Car plants keep asking us to check their nutrunners and torque wrenches on the line instead of having them carried to a lab. I want a calibration bench that drives itself: cabinet, worktop, test stations and computer on an electric truck, with the tester walking along or riding on it. Powered tools run from 2 to 600 Nm and hand wrenches from 10 to 600 Nm, with the usual 1/4 to 3/4 inch square drives (DIN 3121). Readings should be within 1 % from a tenth of each station's range upwards. Wrenches have to be pulled slowly and evenly by hand, with up to 700 N at the grip. The 10 Nm ones are about 0.3 m from square to grip, the 600 Nm ones 1.2 to 1.4 m.

It goes through busy aisles, so no more than 850 mm wide and 3.2 m long with the rider aboard, and under 1,000 kg empty because of the goods lifts. Walking pace, about 4 km/h, and 5 % ramps. It carries one rider (1,000 N) and 50 kg of tools. The rider needs side guards, and somebody will sit on them, so allow 700 N. Working height 850 to 1,050 mm. One shift means 1.5 h of driving and 7.5 h of testing, then charging overnight from 230 V sockets. ISO 3691-1 and EN 1175 apply. The 18.5 inch panel computer has a VESA 100 mount.

We'd sell about 40 a year, and each should cost us under €32,000 in parts and labour. We're a small machining and sheet-metal shop with two fitters. There's €5,000 for tooling in total, so no moulds or press tools.

---

**What the brief comes down to**

- Driving: I assume 1,010 kg with rider and tools. A 5 % ramp plus 2 % rolling resistance needs 1,010 × 9.81 × 0.07 = 690 N.
- Testing: 600 Nm at a spindle, and 700 N sideways at a wrench grip 0.3 to 1.4 m from its station.
- People: 1,000 N on the platform and 700 N on the end of a guard.

**1. A driven truck under a bolted cabinet**

Pushing 900 kg up the ramp by hand would take about 620 N, too much for one tester. So the bench gets a bought drive unit: a 1.2 kW, 24 V motor, a 25:1 gearbox and a 230 mm wheel. At 2,400 rpm the motor gives 4.8 Nm, which is 110 Nm at the wheel at 92 % efficiency. The ramp needs 690 N × 0.115 m = 79 Nm. Speed is 96 rpm × π × 0.23 m = 4.2 km/h.

The deck is two 90 × 90 × 5 steel tubes. With about 500 kg spread over the 1,615 mm wheelbase they sag some 0.3 mm, so the worktop stays true. The cabinet, 1,520 × 480 × 605 mm, is 40 mm aluminium slot profile with laser-cut panels. A welded cabinet would need a large jig and straightening. Profile needs only saw, drill and tap, which suits the cost aim and two fitters.

**2. Steering by hand, with the leads close to the axis**

The whole drive unit turns ±90° in a slewing ring under a 15 mm plate. At a standstill about 4.3 kN × 0.5 × 22 mm = 47 Nm turns the wheel, or some 130 N at a lowered tiller. No steering motor is needed.

Seven leads cross to the turning unit. They are clipped under the bridge plate close to the steering axis and hang in free loops behind the motor, so both locks ask for about the same length.

The tiller's inductive switch sees a vane from 15° to 45° of swing only. Upright or fully down, the truck stops.

**3. A rider who is either on or off**

The platform folds up. Travel needs either a rider on the switch mat or the stowed platform in front of an inductive switch. A broken lead reads as neither.

Each guard turns on a 28 mm spigot in two bushes, whose centres are 218 mm apart. With 700 N at 525 mm, each bush carries 368 Nm / 0.218 m = 1.7 kN, or 3 MPa. The spigot sees 185 MPa beside its catch-pin hole, so it is S355. The arm is lifted 12 mm to swing and drops back into a slot.

**4. Five brakes, because one cannot read 2 Nm**

A gauged neck that takes 600 Nm at 220 MPa shows only 0.7 MPa at 2 Nm. So there are stations for 600, 300, 50, 10 and 2 Nm, with necks of 24, 19, 10.5, 6.5 and 5 mm. Five static transducers (600, 300, 100, 50 and 10 Nm) serve the hand wrenches. Each neck carries two half bridges 180° apart, so that side force cancels.

A single disc at the same clamping force would need a mean radius of 600 / (2 × 0.3 × 10,050 N) = 100 mm. The two largest brakes stand only 159 mm apart. Six discs at 30 mm do it in a 104 mm body.

Plant air at 6 bar would need a 146 mm piston for those 10 kN. Oil at 80 bar needs 40 mm. Ideally the pack holds 12 × 0.3 × 10.05 kN × 30 mm = 1,090 Nm. Friction at teeth and ears brings that to an estimated 735 Nm.

Two body sizes serve all five ratings. Linings, plates, pistons and cylinders repeat, which serves the cost aim. One proportional valve and five selectors on a drilled aluminium block feed one brake at a time.

**5. A wrench loader that draws out**

A fixed slide set for 1.4 m wrenches could not serve the 0.3 m ones. The loader therefore slides 500 mm on four 30 mm bars. Its post stands 1,100 to 1,600 mm from the 600 Nm transducer, and 262 mm or more from the 10 Nm one. From the 300, 100 and 50 Nm ones it stands at least 710, 550 and 408 mm. The buyer must still give the grip lengths for these; shorter wrenches need their transducers nearer the loader. A 110 mm arm on the post holds the wrench's grip and trails in line with the pull.

The post is only 210 mm high, so that its shoulder stays seated wherever the arm is clamped. 700 N act at most 194 mm up, which is 136 Nm. The shoulder, 30 mm outside and 20 mm inside, then needs 136 Nm / 5.4 mm = 25 kN from the M20 stud; a 535 mm post would need 67 kN. Tightened with 120 Nm, the stud gives 32 kN at a friction of 0.15. A 1/2 inch square in the post's top takes the torque wrench.

Only the upper bars guide. The lower bushes have 2 mm of play, so four bars cannot bind. Fully out, the side pull alone bends each upper bar with at most 350 N × 653 mm = 228 Nm, or 86 MPa.

A Tr20 × 4 screw moves the carriage 346 mm across. It locks itself, so a wrench holds its load when the hand leaves the wheel. For 700 N it needs about 1.4 Nm, or 16 N at the crank. Bush friction can double that when the arm stands high on the post.

The loader's castor stands on a sprung ram with 40 mm of rise. Its wheel touches the floor up to 430 mm from the load axle, where the foot of a 5 % ramp asks for 22 mm.

**6. Two batteries**

Driving takes 62 A × 1.5 h = 93 Ah, and testing 4.8 A × 7.5 h = 36 Ah. Together that is 81 % of a 160 Ah traction battery, with nothing left for ageing. The bench has its own 55 Ah supply, so a day's testing never strands the truck. Either charger blocks travel while it is on the mains.

**7. A worktop that stations drop into**

The top plate is 6061, 25 mm thick and 12 mm at its edge, milled in one piece. In steel it would weigh about 75 kg more. Each station's connector sits in a waist of its body, so it is wired and calibrated on the bench and then lowered in. The spigot centres it. On the large brakes and the transducers, dowels take the torque and two M6 threads jack the station out.

**Making**

- Chassis, brackets and covers: laser-cut and bent steel and sawn tube, welded or screwed. Welded lugs and cheeks have play for coat and jig.
- Top cover: a flat 2 mm steel top, laser-cut, with a bent rim 42 mm high welded under its edge. A hood formed in ABS would be 3 kg lighter, but its former is a mould, which the brief rules out.
- Frame: 6063 profile, sawn, cross-drilled for the hex key and tapped.
- Brake housings: turned from stainless 303. Spindles and disc carriers: 42CrMo4, turned, with broached squares and hobbed carrier teeth.
- Loader beams, uprights, carriage and end plates: milled S235, nickel-plated. Bars and rods: chromed hardened shaft.
- Bought: drive unit, tiller head, wheels, batteries, chargers, hydraulic unit, valves, linings, gauges, handwheel, slides, hinges and computer.

**Assembly and service**

1. Weld and coat the chassis; fit load wheels and castors.
2. Clip the steering leads, raise the drive unit from below, then fit electrics, battery, lid and top cover, tiller, guards, rear cover and platform.
3. Stand the profile frame on three strips on the deck; add the floor, whose long screws hold both down.
4. With the top open, fit drawers, hydraulics, batteries and the electrical plate.
5. Fit the top plate, lower in the finished stations and connect them.
6. Fit the lower and upper end panels, slide in the loader, add its stop rings and lay the mat.
7. Close the panels, the rear middle one after bleeding the brakes; fit door and column; calibrate.

With the hatch, the table post and the column with its lever and scanner removed, and the loader's two bar levers turned outward, the loose mat lifts off to reach the top plate's screws. A brake's sensor cover comes off for new brushes.

**Check against the brief**

- Width: met, 769 of 850 mm over the lid screws. Length: met, about 2.83 of 3.2 m with the platform down.
- Mass: estimated at 750 kg by group, and the detailed parts may bring it near 860 kg. Under the limit either way; weigh the first one.
- Speed: met, 4.2 km/h. Ramp: met, 79 of 110 Nm.
- Working height: met, 940 mm within 850 to 1,050. VESA 100 mount: met, four M4 screws on a 100 mm square.
- Rider's 1,000 N and 50 kg of tools: to be tested, first at the platform's hinge.
- Shift: 2.1 h of driving at 80 % discharge. Testing lasts an estimated 8.5 h. Both to be tested. Recharging 93 Ah at 20 A and 36 Ah at 5 A takes about 5 and 7 h plus the final taper, so overnight should do.
- Torque ranges: met by calculation, with 735, 445, 66, 15 and 15 Nm held at 80 bar for 600, 300, 50, 10 and 2. The friction of 0.3 is an assumption, to be tested.
- Square drives: partly met, and fully once the adapters below are added. All four sizes are there for hand wrenches, but 1/2 inch ones above 100 Nm need an adapter. The brakes have no 1/2 inch square, so 1/2 inch tools need one too; the 2 Nm brake has a male square and needs a coupler for tools with a male one. Tools and wrenches with 1/4 inch squares above 10 Nm, and with 3/8 inch ones above 50 Nm, need adapters too. The bench is to bring these along in a drawer, though they aren't in the model yet: adapters from 1/4 inch female to 3/8 inch male, from 3/8 to 1/2 and from 1/2 to 3/4, others from 1/2 inch female down to 3/8 male and from 3/8 to 1/4, and a 1/4 inch coupler. Those leading down are for 1/2 inch tools under 30 Nm and 3/8 inch ones under 5 Nm, which lie below a tenth of the 300 and 50 Nm brakes' ranges.
- 1 % accuracy: to be tested, station by station.
- 700 N at the grip: met at every height of the arm, with 32 kN on the post's shoulder where 25 kN keep it seated. That holds up to a friction of 0.19, so oil thread and shoulder. Still open: wrenches whose grips lie more than 137 mm above the transducers' faces don't fit. Ask the buyer whether there are any; they need a taller post with a wider shoulder.
- Guards: spigot and bushes hold 700 N; the bridge plate round the posts is to be tested. First its bending must be worked out: 700 N × 690 mm = 483 Nm reach its windows, and the 40 × 12 mm strip outside would see 500 MPa if it took them alone. Ribs there would relieve it.
- ISO 3691-1 and EN 1175: interlocks provided, assessment to be done.
- Cost and tooling: not costed, but no part needs a mould or a press tool. Parts, jigs and the two fitters' hours for 40 a year have to be priced against €32,000 and €5,000 before release. Profile frame, shared brake parts and bought drive serve the cost aim.
- Other weak spots: if one dowel takes all of the 600 Nm, it presses the 5 mm flange with 270 MPa until the second bears. Annealed 303 yields below that, so the flange must get thicker or both dowels must bear from the start. The first lead harness must be tried from lock to lock.

design.py (build123d, millimetres) builds the pieces and their assembly, and ends with product, the parts list, where each made piece names the folder of its shop programs. Part 1 of 6:

FILE: design.py
"""Self-propelled torque tool calibration bench: a profile cabinet with brake stations and a wrench loader, on a tiller-steered electric truck."""
from collections import defaultdict, namedtuple
from contextlib import contextmanager
from functools import cache
from math import acos, cos, degrees, pi, radians, sin, sqrt, tan

from build123d import *


X, Y, Z = Vector(1, 0, 0), Vector(0, 1, 0), Vector(0, 0, 1)
SIDES = (-1, 1)
ADD, CUT, KEEP = Mode.ADD, Mode.SUBTRACT, Mode.INTERSECT

# ---- Standard sizes
G14, UNF = 13.16, 19.05  # pipe thread G1/4, ISO 228, and 3/4-16 UNF
PITCH = {3: 0.5, 4: 0.7, 5: 0.8, 6: 1, 8: 1.25, 10: 1.5, 12: 1.75, G14: 1.337, 16: 2, 18: 1, 19: 1, UNF: 1.588, 20: 1.5, 22: 1.5}
CLEAR = {3: 3.4, 4: 4.5, 5: 5.5, 6: 6.6, 8: 9, 10: 11, 12: 13.5}
COUNTERBORE = {4: 8, 5: 9.5, 6: 11, 8: 15, 12: 20}
CAP_HEAD = {3: 5.5, 4: 7, 5: 8.5, 6: 10, 8: 13, 10: 16, 12: 18}
BUTTON_HEAD = {3: 5.7, 4: 7.6, 5: 9.5, 6: 10.5, 8: 14}
KEY = {3: 2.5, 4: 3, 5: 4, 6: 5, 8: 6, 10: 8, 12: 10}
NUTS = {8: (13, 9.2), 12: (18, 14), 16: (24, 19)}
WASHERS = {8: (8.4, 16, 1.6), 12: (13, 24, 2.5), 16: (17, 30, 3)}
BEARINGS = {6002: (15, 32, 9), 6006: (30, 55, 13), 6007: (35, 62, 14), 6204: (20, 47, 14), 6205: (25, 52, 15), 6901: (12, 24, 6), 6902: (15, 28, 7), 7202: (15, 35, 11)}
CLINCH = {4: (5.4, 7.9), 5: (6.4, 8.7)}  # shank and body of self-clinching nuts
RIVET_NUT_D, RIVET_NUT_L = 11, 17  # M8
DOG_SCREW_L, DOG_D, DOG_L, JAM_NUT_H = 20, 5.5, 4, 4  # M8, ISO 4028 and ISO 4035
Square = namedtuple("Square", "flats depth")
SQUARE_1_4, SQUARE_3_8, SQUARE_1_2, SQUARE_3_4 = Square(6.35, 8), Square(9.53, 11), Square(12.7, 16), Square(19.05, 24)  # square drives, DIN 3121
Spring = namedtuple("Spring", "wire outer coils free fitted")
VESA = 100  # VESA MIS-D, M4
PRESS, BEARING_FIT, HOUSING_FIT, RUN, LEAD_IN = 0.06, 0.01, 0.02, 0.05, 0.6  # interference, a k5 seat, an N7 bore and play on a diameter; the chamfer of a bore

# ---- Deck
RAIL, RAIL_WALL, RAIL_R, RAIL_Y, DECK_TOP = 90, 5, 8, 291, 310
DECK_UNDER, DECK_HALF = DECK_TOP - RAIL, RAIL_Y + RAIL / 2
THICK, PLATE = 10, 5
STRIP_X, STRIP_W, STRIP_HALF, STRIP_BOLT_X, STRIP_BOLT_Y, STRIP_CHAMFER = (100, 760, 1423), 194, 333, 77, 25, 8
AXLE_X, LOAD_R, LOAD_W, LOAD_Y, CHEEK_W, CHEEK_GAP = 1175, 90, 80, 272, 170, 108
CHEEK_PLAY = 0.25  # at each side of a wheel's spacers, for coat and jig; the axle's nut draws the cheeks in
AXLE_SPACER_L = (CHEEK_GAP - LOAD_W) / 2 - CHEEK_PLAY
CROSS_X = (430, AXLE_X)
GUSSET_L, GUSSET_Y = 275, 20
FILLER_Y, FILLER_T, STRIP_WINDOW = (220, 258), 2, (140, 190)

# ---- Truck housing
FRONT, HALF, BOTTOM, FRONT_TOP, HOUSING_TOP = -25, 380, 75, 738, 798
SLOPE_X, SLOPE_Z, BULKHEAD_X, DASH_X, DASH_TOP, SEAM_X = -180, 763, -262, -345, 803, -410
REAR, REAR_R = -670, 250
LOUVRE_X, LOUVRE_Z, LOUVRE_STEP, LOUVRE_ANGLE, LOUVRE_LENGTHS = -112, 574, 58, 27, (133, 111, 89, 67)
LID_T, LID_SCREW, LID_PLAY = 3, (-55, 750), 0.35  # the play beside each lug, for coat and jig
DRIVE_Z, DRIVE_T, BRIDGE_Z, BRIDGE_T, COVER_Z, COVER_T, BATTERY_Z = 300, 15, 660, 12, 700, 2, 110
HOOD_Z = 744
HOOD_SCREWS = [(x, s * 85) for x in (-385, -620) for s in SIDES]
COVER_SCREWS = [(s * 90, z) for s in SIDES for z in (DRIVE_Z + 8, BRIDGE_Z + BRIDGE_T / 2)]
DASH_SCREWS = [(s * 120, 778) for s in SIDES]
STOP_AT, KEY_AT, STOP_HOLES, STOP_PLATE_T = (-308, -221), (-308, -312), 56, 1
GAUGE_AT, MAINS_AT = (-308, 221), (-308, 312)
CONTROLLER_AT, CONTACTOR_AT, FUSE_AT, CHARGER_AT, CHARGER_FUSE_AT, HORN_AT = (-235, 480), (-290, 615), (-190, 615), (240, 540), (200, 625), (240, 400)  # y, z on the bulkhead
CONTROLLER_HOLES, CONTACTOR_HOLES, FUSE_HOLES, CHARGER_HOLES, HORN_HOLES = (165, 125), (64, 0), (80, 0), (190, 0), (86, 0)
PLUG_SIZE, INHIBIT_WAY, INHIBIT_WAY_D = (150, 56, 26), (162, 716), 16
BATTERY_L, WEB_Y, WEB_H = 624, 314, 220  # the battery's length is DIN 43535
BATTERY_X, BATTERY_H, POLE_Y, POLE_H, BATTERY_WAY, WAY_D = (FRONT - PLATE + BULKHEAD_X) / 2, 530, 220, 22, (150, 715), 50

# ---- Drive unit and steering
STEER_X, WHEEL_R, WHEEL_W, SPUR_RATIO, BEVEL_RATIO = -440, 115, 75, 4, 6.25
GEARBOX_TOP, MOTOR_TOP, YOKE_Z, LAY_Y = 266, 500, 590, 88
RING_OUT, RING_MID, RING_IN, RING_H, RING_OUT_PCD, RING_IN_PCD, MOTOR_PCD, YOKE_PCD = 300, 252, 200, 30, 278, 224, 172, 132
SHAFT_D, SHAFT_TUBE, SHAFT_BORE, SHAFT_SEATS, CROSS_BOLT_Z, FLANGE_HOLES = 40, 42, 28, 130, 627, 144
NOSE_R, NOSE_W, STEER_STOP_D = 100, 30, 25
BOX_R, GLAND_Z, GLAND_Y = 95, MOTOR_TOP - 45, (-24, 0, 24)  # the motor's terminal box
GLAND_D, GLAND_PITCH, GLAND_THREAD, GLAND_DEPTH, GLAND_H = 16, 1.5, 5, 8, 22  # M16 x 1.5, EN 60423
Clip = namedtuple("Clip", "bore screw yaw")  # the clips that hold the steering loops: where the screw stands from the steering axis, and the heading of the bore
PHASE_CLIP, BRIDGE_CLIP, YOKE_CLIP = Clip(22, (-56, -58), 150), Clip(12, (-40, 22), 180), Clip(12, (-90, 0), 180)
CLIP_W, CLIP_WALL, CLIP_TAB, CLIP_REACH, CLIP_PILLAR_H = 15, 2.5, 1.6, 12, 60
PHASE_LOOP, PHASE_LOOP_R, CONTROL_LOOP, CONTROL_LOOP_R, YOKE_BEND_R = 195, 65, 185, 50, 18  # how far the loops reach behind the axis, and the leads' bends
STEADY_AT, STEADY_DROP, LEG_D = (-372, 280), 16, 50
Ram = namedtuple("Ram", "bore seat leg roof rise spring")  # every castor stands on a sprung ram: its bore, the heights of its seat, of the leg's end and of the bore's roof, and its way in
RAM_PLAY, RAM_FALL, RAM_SLOT, RAM_SCREW_Z, RAM_COLLAR_D = 0.2, 8, 6, 60, 44
STEADY_RAM = Ram(32, 136, 152, DRIVE_Z, 12, Spring(4.5, 30, 9, 86, 70))  # 28 N/mm: 450 N on level floor, 220 in a dip and 780 on a rise

# ---- Tiller
PIVOT_X, PIVOT_Z, TILLER_LEAN, TILLER_SWING, HEAD_LEAN = -509, 860, 8, 80, 12
TUBE_W, TUBE_D, TUBE_FROM, TUBE_TO, NECK = 60, 40, 22, 255, 217
BRACKET_Z, BRACKET_TOP, BRACKET_FRONT, BRACKET_REAR, BRACKET_HALF = 805, 898, -400, -569, 41.5
TAIL_R, TAIL_ANGLE, TAIL_HALF, GAS_FOOT, GAS_HEAD, GAS_SLOT = 48, 38, 15, (-14.7, -10.3), (7, 142), (22, 80)
TILLER_STROKE, PLATFORM_STROKE, GAS_ENDS, EYE_W = 40, 80, 75, 10  # gas springs 8/19; extended they measure twice their stroke and their ends
NUT_PLATE_T, PIN_WAY_D = 6, 10
SWITCH_SIZE, SWITCH_FOOT, SWITCH_SCREW_X, SWITCH_SLOT, SWITCH_GAP = (16, 14, 26), (24, 4), (-14, -26), 4, 1.5  # the tiller switch: 3.2 of assured range, against a gap of 0.9 to 2.1 with the pivot's end play
HEAD_SCREWS, THROTTLE_AT, WING_AT, WING_SWEEP, KEY_SLANT, HEAD_BLEND = (228, 244), (-12, 0, 168), (-12, 50, 0), 17, 58, 3.5

# ---- Guard arms and platform
GUARD_X, GUARD_Y, GUARD_Z, GUARD_HUB_H, GUARD_POST_D, GUARD_T, GUARD_L = -565, 258, 788, 78, 45, 10, 525
GUARD_WALL, GUARD_LIFT, CATCH_D, CATCH_Z, GUARD_POST_L, SPIGOT_D, GUARD_BUSH_D, GUARD_BUSH_L = 8, 12, 10, -6, 250, 28, 32, 20
GUARD_YAW = {-1: 8, 1: 3}
PAD_AT, PAD_L, PAD_H, PAD_T, PAD_HOLES = (412, 138), 232, 98, 28, 160
PLATFORM_SWITCH_AT, SWITCH_WAY = (60, 257), (-630, 50)  # through a hole of the mats it sees the plate of the stowed platform
BARREL_D, BARREL_L, BARREL_GAP = 18, 40, 3  # set by its thread, against 6.5 of assured range
SWITCH_MAT_T, MAT_LEAD_AT, MAT_LEAD_Z, MAT_WAY_D = 3, (-45, 40), 150, 12
HINGE_X, HINGE_Z, RIB_Y, PLATFORM_Z, PLATFORM_L, PLATFORM_W, PLATFORM_X = -715, 195, 100, 217, 400, 560, -705
RING_D, RING_X, RING_STEP = 26, -70, 40

# ---- Cabinet
P, SLOT, LIP = 40, 8.4, 4.5  # profile 40 x 40, slot 8
L, W, BASE, HEIGHT = 1520, 480, 320, 605
BAYS = (375, 530, 455)
POST_X = (P / 2, 1.5 * P + BAYS[0], 2.5 * P + BAYS[0] + BAYS[1], L - P / 2)
SIDE_Y = (W - P) / 2
LOW_Z, DOOR_RAIL_Z, MID_Z, UPPER_Z, HIGH_Z = BASE + P / 2, 477, 574, 808, BASE + HEIGHT - P / 2
FLOOR_T = 6
FLOOR_Z, FLOOR_RAIL_X, FLOOR_BOLT_Y = BASE + P + FLOOR_T, (STRIP_X[0], STRIP_X[1], 1380), 120
SHEET, SCREW_INSET, PANEL_PLAY = 1.5, 14, 0.5
DOOR_W, DOOR_H, DOOR_X, DOOR_Z = 449, 287, 1029, 499
DOOR_HINGE, DOOR_HINGE_Z, HINGE_HOLES, LATCH_Z, LATCH_HOLES = (1479, -248), (578, 712), 26, 651, 56
DRAWER_Z, DRAWER_OPENING, DRAWER_H, DRAWER_SILL, DRAWER_DEPTH, DRAWER_PULL = (LOW_Z + P / 2, MID_Z + P / 2), 194, 136, 20, 350, 300
CARRIER_T, SLIDE_T, SLIDE_Z, SLIDE_HOLES = 18, 12.7, 70, (60, 300)
PULL_Z, LOCK_Z = 78, 126
ISOLATOR_AT, SWITCH_AT, ISOLATOR_HOLES = (737, 742), (592, 738), 48

# ---- Worktop and stations
TOP, MAT_T, TOP_T, OVERHANG = 937, 3, 25, 4
FLANGE_T, POST_D = 5, 30
Flange = namedtuple("Flange", "d pcd screw dowel_pcd size")
FLANGE_SCREWS, FLANGE_SCREW_L = 4, {3: 10, 4: 12, 5: 16, 6: 16}
SPIGOT_PLAY, DOWEL_D, DOWEL_L, DOWEL_HOLE, JACK_D = 0.15, 6, 20, 6.2, 6  # the spigot alone centres a station; its dowels have play, and one of them bears the whole torque, 8.1 kN at most
BRAKE_FLANGES = {600: Flange(168, 148, 6, 148, "large"), 300: Flange(140, 122, 6, 122, "large"), 50: Flange(98, 84, 5, 0, "small"), 10: Flange(82, 68, 4, 0, "small"), 2: Flange(70, 61, 3, 0, "small")}
BRAKE_AT = {600: (686, -62), 300: (845, -71), 50: (990, -37), 10: (1120, -13), 2: (1215, -11)}
HUBS, HUB_Z, HUB_FIT, STEM_D, STEM_TOP = {600: (68, 24), 300: (60, 10), 50: (36, 10), 10: (22, 22), 2: (20, 6)}, FLANGE_T + 0.5, 0.03, 8.2, 29
Spindle = namedtuple("Spindle", "square head neck discs")
SPINDLES = {600: Spindle(SQUARE_3_4, 40, 24, 6), 300: Spindle(SQUARE_3_4, 40, 19, 3), 50: Spindle(SQUARE_3_8, 18, 10.5, 6), 10: Spindle(SQUARE_1_4, 17, 6.5, 1), 2: Spindle(SQUARE_1_4, 17, 5, 1)}
# With a friction of 0.3 on the faces, less what 0.1 on teeth and ears takes from the clamping force at each disc, 80 bar hold 735, 445, 66, 15 and 15 Nm;
# the two largest reach their ratings at 65 and 54 bar, with 3.1 MPa on the linings at most
Brake = namedtuple("Brake", "body waist flat room upper lower rotor depth thread pitch rings disc_t plate_t ear piston_t plunger")
BRAKES = {"large": Brake(104, 78, 34, 56, 6007, 6006, (34, 44), 47, 96, 2, (46, 74), 3.5, 2.5, 12, 12, 40),
          "small": Brake(52, 46, 15, 25, 6902, 6901, (14, 20), 36, 48, 1.5, (21, 33), 2.5, 1.5, 6, 6, 18)}
Carrier = namedtuple("Carrier", "module teeth square collar recess screw washer")
CARRIERS = {"large": Carrier(1.5, 27, Square(22, 24), 36, 33, (8, 16), 2), "small": Carrier(0.8, 22, Square(9, 14), 15, 13, (4, 12), 1)}
RELEASE_SPRINGS = {"large": Spring(1, 6.2, 7, 16.5, 14), "small": Spring(0.5, 3.2, 14, 18, 14)}  # three push with 78 or 28 N, against 30 or 14 N of seal friction
TOOTH_SHIFT, TOOTH_PLAY, EARS, CARRIER_COLLAR_L = 0.4, 0.05, 6, 3
SEAL_Z, HEAD_Z, WAIST_Z, NECK_Z, SLIP_RING_Z, ENCODER_Z, LOWER_Z = -2, -12, -30, (-50, -30), (-68, -52), (-78, -68), -81
FLAT_Z, SENSOR_WINDOW_Z, SENSOR_WINDOW_W, SENSOR_WINDOW_R, STATOR_W, STATOR_GAP, STATOR_HOLES = (-88, -31), (-80, -35), 16, 5.5, 13, 0.4, 7
SENSOR_COVER_W, SENSOR_COVER_L, SENSOR_COVER_T, SENSOR_COVER_HOLES = 33, 56, 2, (24, 44)
PLATE_GAP, STROKE, WEAR, PLUNGER_L, CHAMBER, GROOVE_DEPTH, CORD = 0.05, 0.3, 3, 14, 3, 2.15, 2.5
NECK_R, BRIDGE_L, SPOT_FACE, SPOT_FACE_D, SOCKET_PITCH = 3, 10, 1.5, 12, 0.5
Gauge = namedtuple("Gauge", "body waist bearing head shank foot screw")
GAUGES = {"large": Gauge(80, 60, 6205, 32, 24, 19, 8), "small": Gauge(50, 35, 6002, 24, 14, 11, 5)}
NECK_L, FOOT_L = 26, 24
FOOT_PROUD = 0.3  # the foot stands out of its cup, so that the washer tightens on the shaft and leaves the bearing unloaded
GAUGE_FLANGES = {212: Flange(212, 184, 6, 160, "large"), 150: Flange(150, 128, 6, 110, "large"), 116: Flange(116, 97, 6, 79, "small"), 106: Flange(106, 88, 6, 69, "small")}
Transducer = namedtuple("Transducer", "flange at square neck")
TRANSDUCERS = {600: Transducer(212, (522, 38), SQUARE_3_4, 24), 300: Transducer(150, (913, 68), SQUARE_3_4, 19), 100: Transducer(116, (1073, 84), SQUARE_1_2, 14),
               50: Transducer(106, (1215, 86), SQUARE_3_8, 10.5), 10: Transducer(106, (1361, 67), SQUARE_1_4, 6.5)}  # by their range in Nm
SOCKET_FLANGE = Flange(70, 57, 5, 0, None)
SOCKET_D, SOCKET_DEPTH, POST_SQUARE, POST_FOOT = 46, 50, 21, 16
SOCKET_AT = [(1037, -120), (1149, -120), (1267, -120), (1434, -85), (1451, 105)]
HATCH_AT, HATCH_L, HATCH_W = (177, -32), 250, 120
TABLE_POST_TOP, ARM_REACH, ARM_LOW_T, ARM_TOP_T, SLEEVE_H, ARM_END = 1448, 110, 18, 12, 56, 26
TABLE_ARM, LOADER_ARM = (1030, 231), (904, 90)  # height and heading

# ---- Column
COLUMN_AT, COLUMN_D, COLUMN_TOP, COLUMN_YAW = (250, 156), 50, 1545, 3
FOOT, FOOT_T, FOOT_HOLES, COLUMN_SOCKET_D, COLUMN_SOCKET_H, LEVER_Z, LEVER_YAW, SCANNER_Z = 100, 12, 74, 70, 96, 40, 108, 68
RING_T, RING_PCD = 4, 61
FOOT_WAY_D, SWIVEL_LUG_D, SWIVEL_PIN_D, SWIVEL_PIN_R = 22, 8, 6, 17.5
SCREEN_W, SCREEN_H, SCREEN_T, SCREEN_Z, SCREEN_SHIFT = 464, 288, 54, 1478, -11
TRAY_Z, TRAY_W, TRAY_D, TRAY_SHIFT, TRAY_T = 1150, 360, 144, 24, 2

# ---- Wrench loader
BEAM, BEAM_H, LOADER_HALF, LOADER_X, LOADER_Z, LOADER_TOP, LEG_Z = 50, 65, 250, 1570, 390, 885, 198
BAR_D, BAR_Y, BAR_Z, DRAW = 30, 172, (423, 855), 500
GUIDE, GUIDE_AXIS, GUIDE_X, GUIDE_HOLES, BUSH_D = 50, 57, (1130, 1445), 26, 36
DAMPER_D, DAMPER_L, BAR_WASHER_T, BAR_SEAT_D = 44, 20, 4, 5.6  # four rings stop 7 J in 3 mm, with 1.4 kN on each bar
BAR_FROM, LOADER_FACE = GUIDE_X[0] - GUIDE / 2 - DRAW - DAMPER_L, LOADER_X + BEAM / 2
SLIDE_X, SCREW_Z, ROD_D, ROD_Z, LEAD = 1622.5, 805, 20, 47, 4
END_T, END_W, END_H, END_SCREW_Y, END_SCREW_Z, ROD_SEAT = 25, 55, 160, 6, 71, 10
SPAN = LOADER_HALF - END_T
CARRIAGE_Y, CARRIAGE_L, CARRIAGE_W, LOADER_POST_H, STUD_D, STUD_L = -92, 70, 52, 210, 20, 16
LINEAR_L, LINEAR_FLANGE, LINEAR_HOLES, NUT_PCD, COLLAR_L = 80, 8, 43, 39, 12
HANDWHEEL_D, HANDWHEEL_Y, HANDWHEEL_HUB, CRANK_ANGLE = 200, -256, 36, -72
CLAMP_T, CLAMP_X, CLAMP_HOLES, BUFFER_Z = 24, 13, 28, 850
CASTOR_YAW, CASTOR_TRAIL, CASTOR_DROP, RAM_NOSE_D = -55, 35, 16, 24  # the castor is let down to the floor on its ram
LOADER_RAM = Ram(40, 164, LEG_Z, 355, 40, Spring(4.5, 30, 19, 181, 151))  # 13 N/mm: 400 N on level floor, and 930 where the grade changes by 10 %

# ---- Hydraulics and bench electrics
UNIT_AT, UNIT_HOLES, BLOCK_AT, BLOCK_SIZE, BLOCK_HOLES = (670, 75), (120, 130), (700, -55), (250, 60, 74), 226
VALVE_X, BLOCK_HOLE_Y = [36 * k - 90 for k in range(6)], 18
CAVITY, CAVITY_THREAD, CAVITY_LEAD = ((20.6, 2.5), (17.45, 17.5), (15.88, 31.75), (14.27, 43.3)), 14, 30  # SAE-08, 3 ways: diameters and depths; thread 3/4-16 UNF; the angle of its lead-ins
SUPPLY_AT, RETURN_AT, GALLERY_D = (0, 22), (-13.8, BLOCK_SIZE[2] - 14.7), 11.8  # y, z; the return gallery grazes the cavities in a step wider than the seals that pass it
PORT_Z, PORT_D, NOSE_D = BLOCK_SIZE[2] - 28.6, 6, 10
BOARD_PLATE_X, BOARD_PLATE_Y, BOARD_PLATE_W, BOARD_PLATE_H, BOARD_PLATE_HOLES, ROOF_W = 720, -100, 480, 385, 420, 68
BOARD_AT, BOARD_SIZE, BOARD_HOLES, STANDOFF_H = (130, 250), (160, 100), [(x, y) for x in (-75, 0, 75) for y in (-45, 45)], 10
TERMINALS = {**{f"valve {k}": (x, -44) for k, x in enumerate((60, 44, 28, 12, -12, -28))}, "relay": (-44, -44), "pressure": (-60, -44), "supply": (60, 44), "key": (30, 44), "signal": (-18, 44), "USB": (-45, 44)}
DIN_AT, DIN_L, BREAKER_X, SHORT_DIN_L, WAY_AT = (-76, 250), 222, 332, 66, [(-150, 120), (0, 120), (150, 120), (44, 345)]
CELL_X, CELL_SIZE, CELL_POLES, STRAP_HOLES, CELL_FRAME_W, BENCH_CHARGER_AT = 1230, (138, 229, 210), 150, 302, 276, (990, 20)
DIN_RAILS = {"DIN rail": (DIN_AT[0], DIN_L), "Short DIN rail": (BREAKER_X, SHORT_DIN_L)}
DIN_MODULES = {"Breaker": BREAKER_X, "Pump relay": -153, "Converter": -101, "Bridge amplifier": -27}
PUMP_PORT, TANK_PORT, ACCUMULATOR_PORT, INLET_AT, PLATE_WAY_D = (0, -43, 135), (190, 0, 140), (0, 20, 135), (190, -100), 44
BULKHEAD_EARTH, DASH_EARTH, PANEL_EARTH, FLOOR_EARTH, TOP_EARTH, POLE_FUSE_L = (352, 625), (290, 725), (190, -165), (600, 178), (470, 175), 40


# ======== Features
def facing(at, way=Z, x=None):
    return Plane(origin=at, x_dir=x, z_dir=way).location


def heading(angle):
    return Vector(cos(radians(angle)), sin(radians(angle)), 0)


def circle(pcd, count, z=0, start=45):
    return [heading(start + 360 * k / count) * pcd / 2 + Z * z for k in range(count)]


def grid(across, along, z=0):
    """The corners of a rectangle of holes, or a pair if one side is 0."""
    return [Vector(x, y, z) for x in sorted({-across / 2, across / 2}) for y in sorted({-along / 2, along / 2})]


def both(size):
    return -size / 2, size / 2


def outline(corners, plane=Plane.XY):
    """A closed outline through corners (u, v) or (u, v, radius)."""
    with BuildSketch() as sketch:
        Polygon(*[c[:2] for c in corners], align=None)
        for u, v, radius in (c for c in corners if len(c) > 2):
            fillet(sketch.vertices().sort_by_distance((u, v, 0))[0], radius)
    return plane * sketch.sketch


def rounded(u, v, radius):
    return [(u[0], v[0], radius), (u[1], v[0], radius), (u[1], v[1], radius), (u[0], v[1], radius)]


def bent(line, thickness, radius):
    """Corners of a sheet whose outside follows line, turning left at each bend."""
    points = [Vector(*p) for p in line]
    normals = [Z.cross((b - a).normalized()) for a, b in zip(points, points[1:])]
    inside = [p + (m + n) * (thickness / (1 + m.dot(n))) for p, m, n in zip(points, normals[:1] + normals, normals + normals[-1:])]
    run = lambda ps, r: [(p.X, p.Y, r) if 0 < k < len(ps) - 1 else (p.X, p.Y) for k, p in enumerate(ps)]
    return run(points, radius + thickness) + run(inside[::-1], radius)


def prism(corners, span, axis="z", mode=ADD):
    """Extrudes an outline, drawn in (x, y), (x, z) or (y, z), over a span of the third axis."""
    plane, way = {"z": (Plane.XY.offset(span[0]), Z), "y": (Plane.XZ.offset(-span[0]), Y), "x": (Plane.YZ.offset(span[0]), X)}[axis]
    extrude(outline(corners, plane), span[1] - span[0], dir=way, mode=mode)


def spin(corners, place=Location(), mode=ADD):
    """Revolves corners (r, z) or (r, z, chamfer) about the z axis of place."""
    points, section = [Vector(*c[:2]) for c in corners], []
    for k, (p, c) in enumerate(zip(points, corners)):
        near = (points[k - 1], points[(k + 1) % len(points)])
        section += [p + (q - p).normalized() * c[2] for q in near] if len(c) > 2 else [p]
    revolve(outline([(p.X, p.Y) for p in section], Plane.XZ).moved(place), Axis.Z.located(place), mode=mode)


def block(x, y, z, mode=ADD):
    with Locations((sum(x) / 2, sum(y) / 2, sum(z) / 2)):
        Box(abs(x[1] - x[0]), abs(y[1] - y[0]), abs(z[1] - z[0]), mode=mode)


def rods(points, way, d, length, mode=ADD):
    with Locations(*[facing(p, way) for p in points]):
        Cylinder(d / 2, length, align=(Align.CENTER, Align.CENTER, Align.MIN), mode=mode)


def hexagon(flats, span, mode=ADD):
    prism([(p.X, p.Y) for p in circle(flats / cos(radians(30)), 6, start=0)], span, mode=mode)


def drill(points, way, d, depth):
    rods(points, way, d, depth, CUT)


def tap(points, way, size, depth):
    """Blind threads, with the tap drill 2.5 pitches deeper."""
    drill(points, way, size, depth)
    drill(points, way, round(20 * (size - PITCH[size]) + 0.01) / 20, depth + 2.5 * PITCH[size])


def counterbore(points, way, size, depth, recess):
    drill(points, way, CLEAR[size], depth)
    drill(points, way, COUNTERBORE[size], recess)


def fit_hole(points, way, d, depth):
    """A fitting hole with a lead-in."""
    drill(points, way, d, depth)
    with Locations(*[facing(p, way) for p in points]):
        Cone(d / 2 + LEAD_IN, d / 2, LEAD_IN, align=(Align.CENTER, Align.CENTER, Align.MIN), mode=CUT)


def countersink(points, way, size, depth):
    """For ISO 10642 heads, 2.24 d across."""
    drill(points, way, CLEAR[size], depth)
    with Locations(*[facing(p, way) for p in points]):
        Cone(1.12 * size, CLEAR[size] / 2, 1.12 * size - CLEAR[size] / 2, align=(Align.CENTER, Align.CENTER, Align.MIN), mode=CUT)


def square_off(flats, span, d):
    """Four flats on a shaft of diameter d."""
    for s in SIDES:
        block((s * flats / 2, s * d), (-d, d), span, CUT)
        block((-d, d), (s * flats / 2, s * d), span, CUT)


@cache
def make_ring(bore, outside, length, edge=0):
    """Spacers, sleeves, washers and plain bushes."""
    broken = (edge,) if edge else ()
    with BuildPart() as part:
        spin([(bore / 2, 0, *broken), (outside / 2, 0, *broken), (outside / 2, length, *broken), (bore / 2, length, *broken)])
    return part.part


# ======== Standard parts
@cache
def make_cap_screw(d, length):
    with BuildPart() as part:
        spin([(0, -length), (d / 2, -length, 0.6), (d / 2, 0), (CAP_HEAD[d] / 2, 0), (CAP_HEAD[d] / 2, d, d / 10), (0, d)])
        hexagon(KEY[d], (0.45 * d, d), CUT)
    return part.part


@cache
def make_button_screw(d, length):
    r, h = BUTTON_HEAD[d] / 2, 0.55 * d
    with BuildPart() as part:
        spin([(0, -length), (d / 2, -length, 0.6), (d / 2, 0), (r, 0), (r, 0.15 * h), (0.8 * r, 0.55 * h), (0.45 * r, h), (0, h)])
        hexagon(0.6 * d, (0.4 * h, h), CUT)
    return part.part


@cache
def make_sunk_screw(d, length):
    with BuildPart() as part:
        spin([(0, -length), (d / 2, -length, 0.4), (d / 2, -0.62 * d), (1.12 * d, 0), (0, 0)])
        hexagon(0.63 * d, (-0.44 * d, 0), CUT)
    return part.part


@cache
def make_set_screw(d, length):
    with BuildPart() as part:
        spin([(0, -length), (d / 2, -length, 0.6), (d / 2, 0), (0, 0)])
        hexagon(d / 2, (-0.58 * d, 0), CUT)
    return part.part


@cache
def make_dog_screw():  # z = 0 is its tip
    with BuildPart() as part:
        spin([(0, 0), (DOG_D / 2, 0, 0.3), (DOG_D / 2, DOG_L), (4, DOG_L, 0.6), (4, DOG_SCREW_L, 0.6), (0, DOG_SCREW_L)])
        hexagon(4, (DOG_SCREW_L - 5, DOG_SCREW_L), CUT)
    return part.part


@cache
def make_jam_nut():
    with BuildPart() as part:
        hexagon(NUTS[8][0], (0, JAM_NUT_H))
        drill([(0, 0, 0)], Z, 8, JAM_NUT_H)
    return part.part


@cache
def make_lock_nut(d):
    flats, height = NUTS[d]
    with BuildPart() as part:
        hexagon(flats, (0, 0.74 * height))
        rods([(0, 0, 0)], Z, 0.92 * flats, height)
        drill([(0, 0, 0)], Z, d, height)
    return part.part


@cache
def make_dowel(d, length):
    with BuildPart() as part:
        spin([(0, 0), (d / 2, 0, d / 10), (d / 2, length, d / 10), (0, length)])
    return part.part


def make_hardened_pin(d, length):  # ISO 8734
    return make_dowel(d + HOUSING_FIT, length)


@cache
def make_clinch_nut(d):
    shank, body = CLINCH[d]
    with BuildPart() as part:
        spin([(d / 2, -0.9), (shank / 2, -0.9), (shank / 2, 0), (body / 2, 0), (body / 2, 2), (d / 2, 2)])
    return part.part


@cache
def make_rivet_nut():  # M8; its sunk rim and the bulge under the wall are left out
    with BuildPart() as part:
        spin([(4.5, 0), (RIVET_NUT_D / 2, 0), (RIVET_NUT_D / 2, -RIVET_NUT_L, 0.5), (4, -RIVET_NUT_L), (4, -8), (4.5, -8)])
    return part.part


@cache
def make_earth_screw():  # M5
    with BuildPart() as part:
        spin([(0, -6), (2.5, -6, 0.5), (2.5, 0), (5.5, 0), (5.5, 2), (4.25, 2), (4.25, 7, 0.5), (0, 7)])
        hexagon(KEY[5], (4.5, 7), CUT)
    return part.part


@cache
def make_pole_fuse(pole, height):
    with BuildPart() as part:
        prism(rounded((-pole / 2 - 4, POLE_FUSE_L), both(pole + 8), 4), (0, height))
        drill([(0, 0, 0)], Z, pole, height)
    return part.part


def make_inner_ring(number):
    bore, outside, width = BEARINGS[number]
    return make_ring(bore, 0.68 * bore + 0.32 * outside, width)


def make_outer_ring(number):
    bore, outside, width = BEARINGS[number]
    return make_ring(0.68 * bore + 0.32 * outside + 0.2, outside, width)


@cache
def make_bearing(number):
    return make_ring(*BEARINGS[number])


@cache
def make_o_ring(bore):
    with BuildPart() as part:
        Torus((bore + CORD) / 2, CORD / 2)
    return part.part


@cache
def make_panel_nut(d):
    with BuildPart() as part:
        hexagon(d + 5, (0, 4))
        drill([(0, 0, 0)], Z, d, 4)
    return part.part


@cache
def make_grommet(hole, wall):
    r = hole / 2
    with BuildPart() as part:
        spin([(r - 3, -2, 1), (r + 2, -2, 1), (r + 2, 0), (r, 0), (r, wall), (r + 2, wall), (r + 2, wall + 2, 1), (r - 3, wall + 2, 1)])
    return part.part


@cache
def make_cable_bush():  # z = 0 bears on the plate
    r = SHAFT_BORE / 2 + 0.02
    with BuildPart() as part:
        spin([(r - 1.5, -BRIDGE_T, 0.5), (r, -BRIDGE_T, 0.5), (r, 0), (r + 2, 0), (r + 2, 2, 0.5), (r - 1.5, 2, 1)])
    return part.part


def clip_centre(bore):
    r = bore / 2 + CLIP_WALL
    return Vector(0, r + CLIP_REACH, r)


@cache
def make_cable_clip(bore):  # rubber-lined; origin under its screw, bore along x
    centre = clip_centre(bore)
    with BuildPart() as part:
        prism([(-CLIP_W / 2, -CLIP_W / 2, 5), (CLIP_W / 2, -CLIP_W / 2, 5), (CLIP_W / 2, centre.Y), (-CLIP_W / 2, centre.Y)], (0, CLIP_TAB))
        rods([centre - X * CLIP_W / 2], X, bore + 2 * CLIP_WALL, CLIP_W)
        drill([centre - X * CLIP_W / 2], X, bore, CLIP_W)
        drill([(0, 0, 0)], Z, CLEAR[6], CLIP_TAB)
    return part.part


@cache
def make_motor_gland():  # z = 0 bears on the terminal box
    with BuildPart() as part:
        spin([(0, -GLAND_THREAD), (GLAND_D / 2, -GLAND_THREAD, 0.6), (GLAND_D / 2, GLAND_H, 1.5), (0, GLAND_H)])
        for span in ((0, 4), (10, GLAND_H - 4)):
            hexagon(18, span)
        fit_hole([(0, 0, GLAND_H)], -Z, 10, GLAND_H + GLAND_THREAD)
    return part.part


@cache
def make_castor_stem(stem, drop):
    """Threaded stem, spanner hexagon and upper race of a swivel castor; z = 0 bears on the leg."""
    with BuildPart() as part:
        spin([(0, -drop), (25, -drop), (25, 3 - drop), (19, 8 - drop), (stem / 2, 8 - drop), (stem / 2, 20, 1), (0, 20)])
        hexagon(22, (8 - drop, 0))
        rods([(0, 0, -drop)], -Z, 14, 14)
        rods([(0, 0, -drop - 14)], -Z, 22, 3)
    return part.part


@cache
def make_castor_fork(height, drop, radius, width, trail, pedal):
    """Origin on the floor under the swivel; the wheel trails toward +x."""
    top, half = height - drop - 0.2, width / 2 + 4
    with BuildPart() as part:
        spin([(0, top), (27, top, 3), (27, top - 13.6), (0, top - 13.6)])
        for s in SIDES:
            prism([(-22, top - 8), (24, top - 8), (trail + 16, radius + 20), (trail + 13, radius - 14, 12), (trail - 14, radius - 14, 12), (-22, top - 40)], sorted((s * half, s * (half + 3))), "y")
            rods([(trail, s * half, radius)], Y * s, 15, 10)
            rods([(trail, s * half, radius)], -Y * s, 18, 3.8)
        rods([(trail, -half, radius)], Y, 10, 2 * half)
        if pedal:
            prism([(18, top - 8), (52, top - 14), (52, top - 22), (49, top - 22), (49, top - 17), (18, top - 11)], (-half - 3, half + 3), "y")
            prism([(half + 8, radius - 6), (half + 11, radius - 6), (half + 11, radius + 22), (half + 26, radius + 22), (half + 26, radius + 25), (half + 8, radius + 25)], (trail - 22, trail + 22), "x")
        drill([(0, 0, top)], -Z, 14.2, 14)
    return part.part


@cache
def make_castor_wheel(radius, width):
    half = width / 2
    with BuildPart() as part:
        spin([(5.1, -half), (13, -half), (16, -5), (radius - 22, -5), (radius - 18, -half), (radius, -half, 5), (radius, half, 5), (radius - 18, half), (radius - 22, 5), (16, 5), (13, half), (5.1, half)])
    return part.part


# ======== Deck
RAIL_L = L - PLATE - FRONT


def box_tube(width, depth, wall, radius, span):
    prism(rounded(both(width), both(depth), radius), span)
    prism(rounded(both(width - 2 * wall), both(depth - 2 * wall), radius - wall), span, mode=CUT)


@cache
def make_deck_rail():
    with BuildPart() as part:
        box_tube(RAIL, RAIL, RAIL_WALL, RAIL_R, (0, RAIL_L))
        drill([(RAIL / 2, p.Y, x + p.X - FRONT) for x in STRIP_X for p in grid(2 * STRIP_BOLT_X, 2 * STRIP_BOLT_Y)], -X, RIVET_NUT_D, RAIL_WALL)
    return part.part


@cache
def make_cross_member():
    with BuildPart() as part:
        box_tube(RAIL, RAIL, RAIL_WALL, RAIL_R, (0, 2 * RAIL_Y - RAIL))
        drill([(-RAIL / 2, 0, RAIL_Y - RAIL / 2)], X, 8, RAIL_WALL)  # vent
    return part.part


@cache
def make_deck_end():
    with BuildPart() as part:
        prism(rounded(both(2 * DECK_HALF), both(RAIL), 3), (0, PLATE))
    return part.part


@cache
def make_wheel_cheek():
    top = DECK_UNDER - LOAD_R
    with BuildPart() as part:
        prism([(-CHEEK_W / 2, top), (-CHEEK_W / 2, top - 35, 60), (-42, -48, 48), (42, -48, 48), (CHEEK_W / 2, top - 35, 60), (CHEEK_W / 2, top)], (0, THICK))
        drill([(0, 0, 0)], Z, 20.2, THICK)
    return part.part


@cache
def make_gusset():
    with BuildPart() as part:
        prism([(0, 0), (0, BOTTOM - DECK_UNDER), (40, BOTTOM - DECK_UNDER), (GUSSET_L, -48), (GUSSET_L, 0)], (0, THICK))
    return part.part


STRIP_BOLTS = [p + Y * s * RAIL_Y for s in SIDES for p in grid(2 * STRIP_BOLT_X, 2 * STRIP_BOLT_Y)]


@cache
def make_mounting_strip():
    with BuildPart() as part:
        block(both(STRIP_W), both(2 * STRIP_HALF), (0, THICK))
        chamfer(part.edges().filter_by(Axis.Z), STRIP_CHAMFER)
        drill(STRIP_BOLTS, Z, CLEAR[8], THICK)
        drill([(x, s * FLOOR_BOLT_Y, 0) for x in (0, FLOOR_RAIL_X[2] - STRIP_X[2]) for s in SIDES], Z, 8, THICK)
        prism(rounded(*map(both, STRIP_WINDOW), 20), (0, THICK), mode=CUT)
    return part.part


@cache
def make_deck_filler():
    """Closes the gap between a rail and the cabinet, from one mounting strip to the next."""
    with BuildPart() as part:
        block(both(STRIP_X[1] - STRIP_X[0] - STRIP_W - 2), both(FILLER_Y[1] - FILLER_Y[0]), (0, FILLER_T))
    return part.part


@cache
def make_load_wheel():
    bore, outside, width = BEARINGS[6204]
    half, seat = LOAD_W / 2, (outside - HOUSING_FIT) / 2
    with BuildPart() as part:
        spin([(seat, -half), (34, -half), (38, 14 - half), (58, 14 - half), (62, -half), (68, -half), (68, half), (62, half), (58, half - 14), (38, half - 14), (34, half),
              (seat, half), (seat, half - width), (20, half - width), (20, width - half), (seat, width - half)])
    return part.part


@cache
def make_wheel_axle():
    grip = CHEEK_GAP + 2 * THICK - 4
    with BuildPart() as part:
        spin([(0, -8), (28, -8, 1.5), (28, 0), (9.99, 0), (9.99, grip, 0.5), (6.7, grip), (6.7, grip + 3), (8, grip + 3), (8, grip + 31, 1.2), (0, grip + 31)])
    return part.part


# ======== Truck housing
def rear_plan(front, inset):
    """The plan of the truck behind x = front, inset from its outside."""
    half, rear, radius = HALF - inset, REAR + inset, REAR_R - inset
    return [(front, -half), (front, half), (rear, half, radius), (rear, -half, radius)]


def rear_wall(front, thickness):
    return bent([(front, HALF), (REAR, HALF), (REAR, -HALF), (front, -HALF)], thickness, REAR_R - thickness)


def lid_height(x):
    return SLOPE_Z + (HOUSING_TOP - SLOPE_Z) * (x - FRONT) / (SLOPE_X - FRONT)


@cache
def make_housing():
    step = FRONT - 18
    with BuildPart() as part:
        prism(bent([(SEAM_X, -HALF), (FRONT, -HALF), (FRONT, HALF), (SEAM_X, HALF)], PLATE, 10), (BOTTOM, HOUSING_TOP))
        prism([(0, BOTTOM), (0, FRONT_TOP), (step, FRONT_TOP), (step, lid_height(step)), (SLOPE_X, HOUSING_TOP, 100), (DASH_X, HOUSING_TOP, 10), (DASH_X, COVER_Z), (SEAM_X, DRIVE_Z), (SEAM_X, BOTTOM)], both(2 * HALF), "y", KEEP)
        with BuildSketch(Plane.XZ):
            for k, length in enumerate(LOUVRE_LENGTHS):
                with Locations(Vector(LOUVRE_X, LOUVRE_Z - k * LOUVRE_STEP) + heading(180 - LOUVRE_ANGLE) * length / 2):
                    SlotCenterToCenter(length, 7, rotation=-LOUVRE_ANGLE)
        extrude(amount=HALF, both=True, mode=CUT)
        drill([(LID_SCREW[0], -HALF, LID_SCREW[1])], Y, CLEAR[8], 2 * HALF)
        drill([(FRONT, *INHIBIT_WAY)], -X, SHAFT_BORE, PLATE)
    return part.part


BULKHEAD_UNITS = {"Traction controller": (CONTROLLER_AT, CONTROLLER_HOLES), "Main contactor": (CONTACTOR_AT, CONTACTOR_HOLES), "Control fuse": (FUSE_AT, FUSE_HOLES),
                  "Traction charger": (CHARGER_AT, CHARGER_HOLES), "Charger fuse": (CHARGER_FUSE_AT, FUSE_HOLES), "Horn": (HORN_AT, HORN_HOLES)}


@cache
def make_bulkhead():
    with BuildPart() as part:
        block(both(2 * (HALF - PLATE)), (BOTTOM, HOUSING_TOP - LID_T), (0, PLATE))
        drill([Vector(*at) + p for at, holes in BULKHEAD_UNITS.values() for p in grid(*holes)] + [Vector(*BULKHEAD_EARTH)], Z, 5, PLATE)
        drill([(*p, 0) for p in DASH_SCREWS], Z, CLEAR[5], PLATE)
        drill([(s * BATTERY_WAY[0], BATTERY_WAY[1], 0) for s in SIDES], Z, WAY_D, PLATE)
    return part.part


@cache
def make_battery_floor():
    half, front = HALF - PLATE, FRONT - PLATE
    with BuildPart() as part:
        prism([(BULKHEAD_X, -half), (front, -half, 12), (front, half, 12), (BULKHEAD_X, half)], (0, THICK))
        for y in (-180, 0, 180):  # vents and drains
            prism(rounded([BATTERY_X + u for u in both(150)], [y + v for v in both(140)], 20), (0, THICK), mode=CUT)
    return part.part


@cache
def make_bay_web():
    """Carries a deck rail's bending moment on from the housing's front to floor and bulkhead."""
    with BuildPart() as part:
        block((BULKHEAD_X, FRONT - PLATE), (0, WEB_H), (0, PLATE))
    return part.part


@cache
def make_skirt():
    with BuildPart() as part:
        prism(rear_wall(SEAM_X, PLATE), (BOTTOM, DRIVE_Z))
        drill([(REAR, *PLATFORM_SWITCH_AT)], X, BARREL_D, PLATE)  # for the platform switch and the switch mat's lead
        drill([(REAR, MAT_LEAD_AT[1], MAT_LEAD_Z)], X, SHAFT_BORE, PLATE)
    return part.part


@cache
def make_skirt_rib():  # backs a platform lug
    with BuildPart() as part:
        prism([(0, 0), (0, -180), (15, -180), (45, -90), (45, 0)], (0, THICK))
    return part.part

@cache
def make_drive_plate():  # welded to the skirt from below
    with BuildPart() as part:
        prism(rear_plan(BULKHEAD_X - PLATE, COVER_T), (0, DRIVE_T))
        for s in SIDES:
            block((SEAM_X, 0), (s * (HALF - PLATE), s * HALF), (0, DRIVE_T), CUT)
        drill([(STEER_X, 0, 0)], Z, RING_MID + 2, DRIVE_T)
        drill([(*SWITCH_WAY, 0)], Z, SHAFT_BORE, DRIVE_T)
        drill([p + X * STEER_X for p in circle(RING_OUT_PCD, 6, start=30)], Z, CLEAR[10], DRIVE_T)
        tap([(REAR + COVER_T, y, z - DRIVE_Z) for y, z in COVER_SCREWS if z < BRIDGE_Z], X, 5, 12)
    return part.part


STEER_STOPS = [(STEER_X + (NOSE_W + STEER_STOP_D) / 2, s * (NOSE_R - 10)) for s in SIDES]


@cache
def make_bridge():
    with BuildPart() as part:
        prism(rear_plan(BULKHEAD_X - PLATE, PLATE), (0, BRIDGE_T))
        block((REAR + COVER_T, REAR + 10), both(220), (0, BRIDGE_T))
        for s in SIDES:
            prism(rounded((-400, BULKHEAD_X - 20), sorted((s * 115, s * 335)), 20), (0, BRIDGE_T), mode=CUT)
        drill([(STEER_X, 0, 0)], Z, 60, BRIDGE_T)
        drill([(STEER_X, s * FLANGE_HOLES / 2, 0) for s in SIDES], Z, 12, BRIDGE_T)
        drill([(*p, 0) for p in HOOD_SCREWS], Z, 6, BRIDGE_T)
        drill([Vector(*clip.screw) + X * STEER_X for clip in (PHASE_CLIP, BRIDGE_CLIP)], Z, 6, BRIDGE_T)
        drill([(GUARD_X, s * GUARD_Y, 0) for s in SIDES], Z, GUARD_POST_D + 0.4, BRIDGE_T)
        tap([(REAR + COVER_T, y, z - BRIDGE_Z) for y, z in COVER_SCREWS if z > BRIDGE_Z], X, 5, 12)
    return part.part


@cache
def make_steering_stop():
    with BuildPart() as part:
        rods([(0, 0, 0)], Z, STEER_STOP_D, BRIDGE_Z - YOKE_Z)
    return part.part


@cache
def make_castor_leg():
    length = STEADY_RAM.roof - STEADY_RAM.leg
    with BuildPart() as part:
        rods([(0, 0, 0)], Z, LEG_D, length)
        drill([(0, 0, 0)], Z, STEADY_RAM.bore, length)
        drill([(-LEG_D / 2, 0, RAM_SCREW_Z)], X, 8, LEG_D / 2)
    return part.part


def ram_slot_ends(ram):
    """A dog point runs in the slot: it keeps the ram from turning and from dropping out, and is 2 clear of the lower end when the ram bottoms."""
    screw = ram.leg - ram.seat + RAM_SCREW_Z
    return screw - ram.rise - 2, screw + RAM_FALL - (RAM_SLOT - DOG_D) / 2


def ram_slot(ram):
    low, high = ram_slot_ends(ram)
    with BuildSketch() as sketch, Locations((0, (low + high) / 2)):
        SlotCenterToCenter(high - low, RAM_SLOT, rotation=90)
    return Plane.YZ.offset(-ram.bore / 2) * sketch.sketch


@cache
def make_castor_ram():
    """Greased; its collar bottoms on the leg."""
    ram = STEADY_RAM
    r, collar, top = (ram.bore - RAM_PLAY) / 2, ram.leg - ram.seat - ram.rise, ram.roof - ram.spring.fitted - ram.seat
    with BuildPart() as part:
        spin([(0, 0), (RAM_COLLAR_D / 2, 0, 0.5), (RAM_COLLAR_D / 2, collar, 0.5), (r, collar), (r, top, 0.5), (0, top)])
        tap([(0, 0, 0)], Z, 16, 21)
        extrude(ram_slot(ram), DOG_L + 0.5, dir=X, mode=CUT)
    return part.part


@cache
def make_rear_cover():
    with BuildPart() as part:
        prism(rear_wall(DASH_X, COVER_T), (DRIVE_Z + 1, COVER_Z - 1))
        prism([(DASH_X - 2, COVER_Z), (REAR - 1, COVER_Z), (REAR - 1, DRIVE_Z), (SEAM_X - 2, DRIVE_Z)], both(2 * HALF), "y", KEEP)
        drill([(REAR, *p) for p in COVER_SCREWS], X, CLEAR[5], COVER_T)
        with BuildSketch(Plane.YZ.offset(REAR)):  # motor vents
            with Locations((0, 480)), GridLocations(0, 25, 1, 8):
                SlotOverall(180, 8)
        extrude(amount=COVER_T, mode=CUT)
    return part.part


@cache
def make_top_cover():
    with BuildPart() as part:
        prism(rear_plan(DASH_X - 1, 0), (0, COVER_T))
        drill([(STEER_X, 0, 0), *[(GUARD_X, s * GUARD_Y, 0) for s in SIDES]], Z, 48, COVER_T)
        drill([(*p, 0) for p in HOOD_SCREWS], Z, 7, COVER_T)
    return part.part


@cache
def make_cover_rim():  # welded under the top cover's edge
    with BuildPart() as part:
        prism(rear_wall(DASH_X - 1, COVER_T), (0, HOOD_Z - COVER_T - COVER_Z))
    return part.part


HOOD_PILLAR_H = HOOD_Z - COVER_T - BRIDGE_Z - BRIDGE_T


@cache
def make_pillar(height):
    with BuildPart() as part:
        hexagon(13, (0, height))
        rods([(0, 0, 0)], -Z, 6, 10)
        drill([(0, 0, height)], -Z, 6, 16)
    return part.part


@cache
def make_lid():
    with BuildPart() as part:
        prism(bent([(FRONT, FRONT_TOP + 3), (FRONT, SLOPE_Z), (SLOPE_X, HOUSING_TOP), (BULKHEAD_X - 4, HOUSING_TOP)], LID_T, LID_T), both(2 * (HALF - PLATE) - 1), "y")
    return part.part


@cache
def make_lid_lug():
    x, z = LID_SCREW
    under = lambda at: lid_height(at) - LID_T * sqrt(1 + ((HOUSING_TOP - SLOPE_Z) / (SLOPE_X - FRONT)) ** 2) - z
    with BuildPart() as part:
        prism([(21, under(x + 21)), (-25, under(x - 25)), (-25, -11, 8), (21, -11, 3)], (0, THICK))
        drill([(0, 0, 0)], Z, 8, THICK)
    return part.part


@cache
def make_dash():
    front = BULKHEAD_X - PLATE
    with BuildPart() as part:
        prism(bent([(front, DASH_TOP - 40), (front, DASH_TOP), (DASH_X, DASH_TOP), (DASH_X, COVER_Z)], LID_T, LID_T), both(2 * (HALF - PLATE) - 1), "y")
        drill([(front, *p) for p in DASH_SCREWS], -X, CLINCH[5][0], LID_T)
        drill([(DASH_X, *DASH_EARTH)], X, CLINCH[5][0], LID_T)
        drill([(*STOP_AT, DASH_TOP)], -Z, 14, LID_T)
        drill([Vector(*STOP_AT, DASH_TOP) + p for p in grid(0, STOP_HOLES)], -Z, CLEAR[5], LID_T)
        drill([(*at, DASH_TOP) for at in (KEY_AT, GAUGE_AT, MAINS_AT)], -Z, 22.4, LID_T)
    return part.part


# ======== Truck electrics, bought
@cache
def make_traction_battery():
    with BuildPart() as part:
        prism(rounded(both(226), both(BATTERY_L), 8), (0, BATTERY_H))
        rods([(s * 55, 100 * k - 250, BATTERY_H) for k in range(6) for s in SIDES], Z, 30, 14)
        rods(grid(0, 2 * POLE_Y, BATTERY_H), Z, 22, POLE_H)
    return part.part


@cache
def make_battery_plug():
    with BuildPart() as part:
        prism(rounded(both(PLUG_SIZE[0]), both(PLUG_SIZE[1]), 4), (0, PLUG_SIZE[2]))
    return part.part


@cache
def make_box_unit(holes, size, studs, screw=5, socket=0):
    """A cased unit on a base plate 5 thick, with terminal studs on its face and a socket on its upper side."""
    with BuildPart() as part:
        prism(rounded(both(holes[0] + 16), both(max(holes[1] + 16, size[1])), 4), (0, 5))
        prism(rounded(both(size[0]), both(size[1]), 5), (0, size[2]))
        rods([((k - (studs - 1) / 2) * 26, 0, size[2]) for k in range(studs)], Z, 12, 10)
        drill(grid(*holes), Z, CLEAR[screw], 5)
        if socket:
            block(both(socket), (-size[1] / 2 - 8, 0), (24, 42))
    return part.part


@cache
def make_stop_switch():
    with BuildPart() as part:
        prism(rounded(both(44), both(72), 4), (-58, 0))
        rods([(0, s * 18, -58) for s in SIDES], -Z, 12, 10)
        drill(grid(0, STOP_HOLES), -Z, 5, 12)
        drill([(0, 0, 0)], -Z, 12.2, 30)
    return part.part


@cache
def make_stop_plate():
    with BuildPart() as part:
        prism(rounded(both(44), both(84), 16), (0, STOP_PLATE_T))
        drill([(0, 0, 0)], Z, 14, STOP_PLATE_T)
        drill(grid(0, STOP_HOLES), Z, CLEAR[5], STOP_PLATE_T)
    return part.part


@cache
def make_stop_button():
    with BuildPart() as part:
        spin([(0, -24), (6, -24), (6, 11), (15, 11), (16, 30), (30, 34), (30, 46, 4), (0, 48)])
    return part.part


@cache
def make_key_switch(key):
    """A 22 mm panel switch; z = 0 bears on the panel."""
    with BuildPart() as part:
        spin([(0, -42), (10, -42), (10, -16), (11, -16), (11, 0), (15, 0), (15, 8, 2), (11, 8), (11, 18, 2), (0, 18)])
        if key:
            prism([(-5, 18), (5, 18), (13, 28), (13, 44, 6), (-13, 44, 6), (-13, 28)], both(5), "y")
            drill([(0, -2.5, 37)], Y, 7, 5)
        else:
            block(both(9), both(2), (12, 18), CUT)
    return part.part


@cache
def make_battery_gauge():
    with BuildPart() as part:
        spin([(0, -35), (10, -35), (10, -16), (11, -16), (11, 0), (22, 0), (22, 6, 2), (0, 6)])
    return part.part


# ======== Drive unit, bought; origin on the floor under the steering axis
SPUR_Z = (238, 256)
PINION_R, BEVEL_R = LAY_Y / (1 + SPUR_RATIO), 11
CROWN_R = BEVEL_R * BEVEL_RATIO
CROWN_Y = LAY_Y - BEVEL_R
GLANDS = [Vector(-BOX_R, y, GLAND_Z) for y in GLAND_Y]


def about_wheel():
    return facing((0, 0, WHEEL_R), Y)


@cache
def make_gearbox():
    with BuildPart() as part:
        rods([(0, 0, GEARBOX_TOP)], -Z, 244, 32)
        rods([(0, LAY_Y, GEARBOX_TOP)], -Z, 156, 32)
        spin([(0, 12), (36, 12), (36, 44), (82, 44), (82, 112, 12), (0, 112)], about_wheel())
        prism(rounded(both(90), (44, 118), 16), (WHEEL_R + 40, GEARBOX_TOP - 20))
        drill([(0, 0, GEARBOX_TOP)], -Z, 2 * PINION_R + 5, 29)
        drill([(0, LAY_Y, SPUR_Z[0] - 0.5)], Z, 2 * (LAY_Y - PINION_R) + 3, 19)
        drill([(0, LAY_Y, WHEEL_R + 45)], Z, 2 * BEVEL_R + 0.1, 90)
        spin([(0, 0), (20.05, 0), (20.05, 55.9), (CROWN_R + 4, 55.9), (CROWN_R + 4, 102), (0, 102)], about_wheel(), CUT)
        drill(circle(RING_IN_PCD, 6, GEARBOX_TOP, 0), -Z, 8, 9)
        drill(circle(MOTOR_PCD, 4, GEARBOX_TOP), -Z, 8, 9)
    return part.part


@cache
def make_gearbox_pinion():
    with BuildPart() as part:
        spin([(0, SPUR_Z[0]), (PINION_R - 0.2, SPUR_Z[0]), (PINION_R - 0.2, GEARBOX_TOP - 1), (8, GEARBOX_TOP - 1), (8, SPUR_Z[0] + 5), (0, SPUR_Z[0] + 5)])
        block((0, 10.3), both(5), (SPUR_Z[0] + 5, GEARBOX_TOP), CUT)  # keyway, DIN 6885
    return part.part


@cache
def make_gearbox_layshaft():
    wheel = LAY_Y - PINION_R
    with BuildPart() as part:
        spin([(0, WHEEL_R + 48), (BEVEL_R - 3, WHEEL_R + 48), (BEVEL_R, WHEEL_R + CROWN_R), (BEVEL_R, SPUR_Z[0]), (wheel, SPUR_Z[0]), (wheel, SPUR_Z[1]), (0, SPUR_Z[1])])
    return part.part


@cache
def make_gearbox_output():
    with BuildPart() as part:
        spin([(0, -4), (55, -4), (55, 11.8), (20, 11.8), (20, 56), (CROWN_R, 56), (CROWN_R, CROWN_Y - 0.2), (48, CROWN_Y + 2.6), (48, CROWN_Y - 6), (0, CROWN_Y - 6)])
        rods([(0, 0, -4)], -Z, 50, 10)
        drill(circle(84, 5, -4), Z, 10, 15.8)
    return part.part


@cache
def make_drive_wheel():
    half = WHEEL_W / 2
    with BuildPart() as part:
        spin([(25.05, -14), (80, -14), (86, -half), (WHEEL_R, -half, 5), (WHEEL_R, half, 5), (86, half), (80, -4), (25.05, -4)])
        drill(circle(84, 5, -14), Z, CLEAR[10], 10)
    return part.part


@cache
def make_slewing_ring(outer):
    with BuildPart() as part:
        if outer:
            spin([(RING_MID / 2, 0), (RING_OUT / 2, 0, 1), (RING_OUT / 2, RING_H, 1), (RING_MID / 2, RING_H)])
            drill(circle(RING_OUT_PCD, 6, start=30), Z, 10, RING_H)
        else:
            spin([(RING_IN / 2, 0, 1), (RING_MID / 2 - 0.05, 0), (RING_MID / 2 - 0.05, RING_H), (RING_IN / 2, RING_H, 1)])
            counterbore(circle(RING_IN_PCD, 6, RING_H, 0), -Z, 8, RING_H, 8.5)
    return part.part


@cache
def make_motor_stator():
    z0, z1 = GEARBOX_TOP, MOTOR_TOP
    with BuildPart() as part:
        spin([(10.05, z0), (95, z0), (95, z0 + 12), (75, z0 + 12), (75, z1, 2), (10.05, z1), (10.05, z1 - 24), (58, z1 - 24), (58, z1 - 50), (43, z1 - 50), (43, z0 + 50), (58, z0 + 50), (58, z0 + 24), (10.05, z0 + 24)])
        block((-BOX_R, -70), both(70), (z1 - 70, z1 - 20))
        drill(GLANDS, X, GLAND_D, GLAND_DEPTH)
        drill(circle(MOTOR_PCD, 4, z0), Z, CLEAR[8], 12)
        drill(circle(YOKE_PCD, 4, z1), -Z, 8, 22)
        drill(circle(90, 3, z1, 0), -Z, 5, 14)
    return part.part


@cache
def make_motor_rotor():
    z0, z1, lower, upper = GEARBOX_TOP, MOTOR_TOP, 7.99, 9.99
    with BuildPart() as part:
        spin([(0, SPUR_Z[0] + 5), (lower, SPUR_Z[0] + 5), (lower, z0), (10, z0), (10, z0 + 24.1), (15, z0 + 24.1), (15, z0 + 50), (42.5, z0 + 50), (42.5, z1 - 50), (15, z1 - 50), (15, z1 - 24.1), (upper, z1 - 24.1), (upper, z1 + 20), (0, z1 + 20)])
        block((0, 10), both(5), (SPUR_Z[0] + 7, z0 - 3))  # keys, DIN 6885
        block((0, 12.5), both(6), (z1 + 8, z1 + 17.5))
    return part.part


@cache
def make_brake_rotor():
    with BuildPart() as part:
        spin([(10, 0), (37, 0), (37, 9.9), (10, 9.9)])
        block((0, 12.8), both(6), (0, 9.9), CUT)
    return part.part
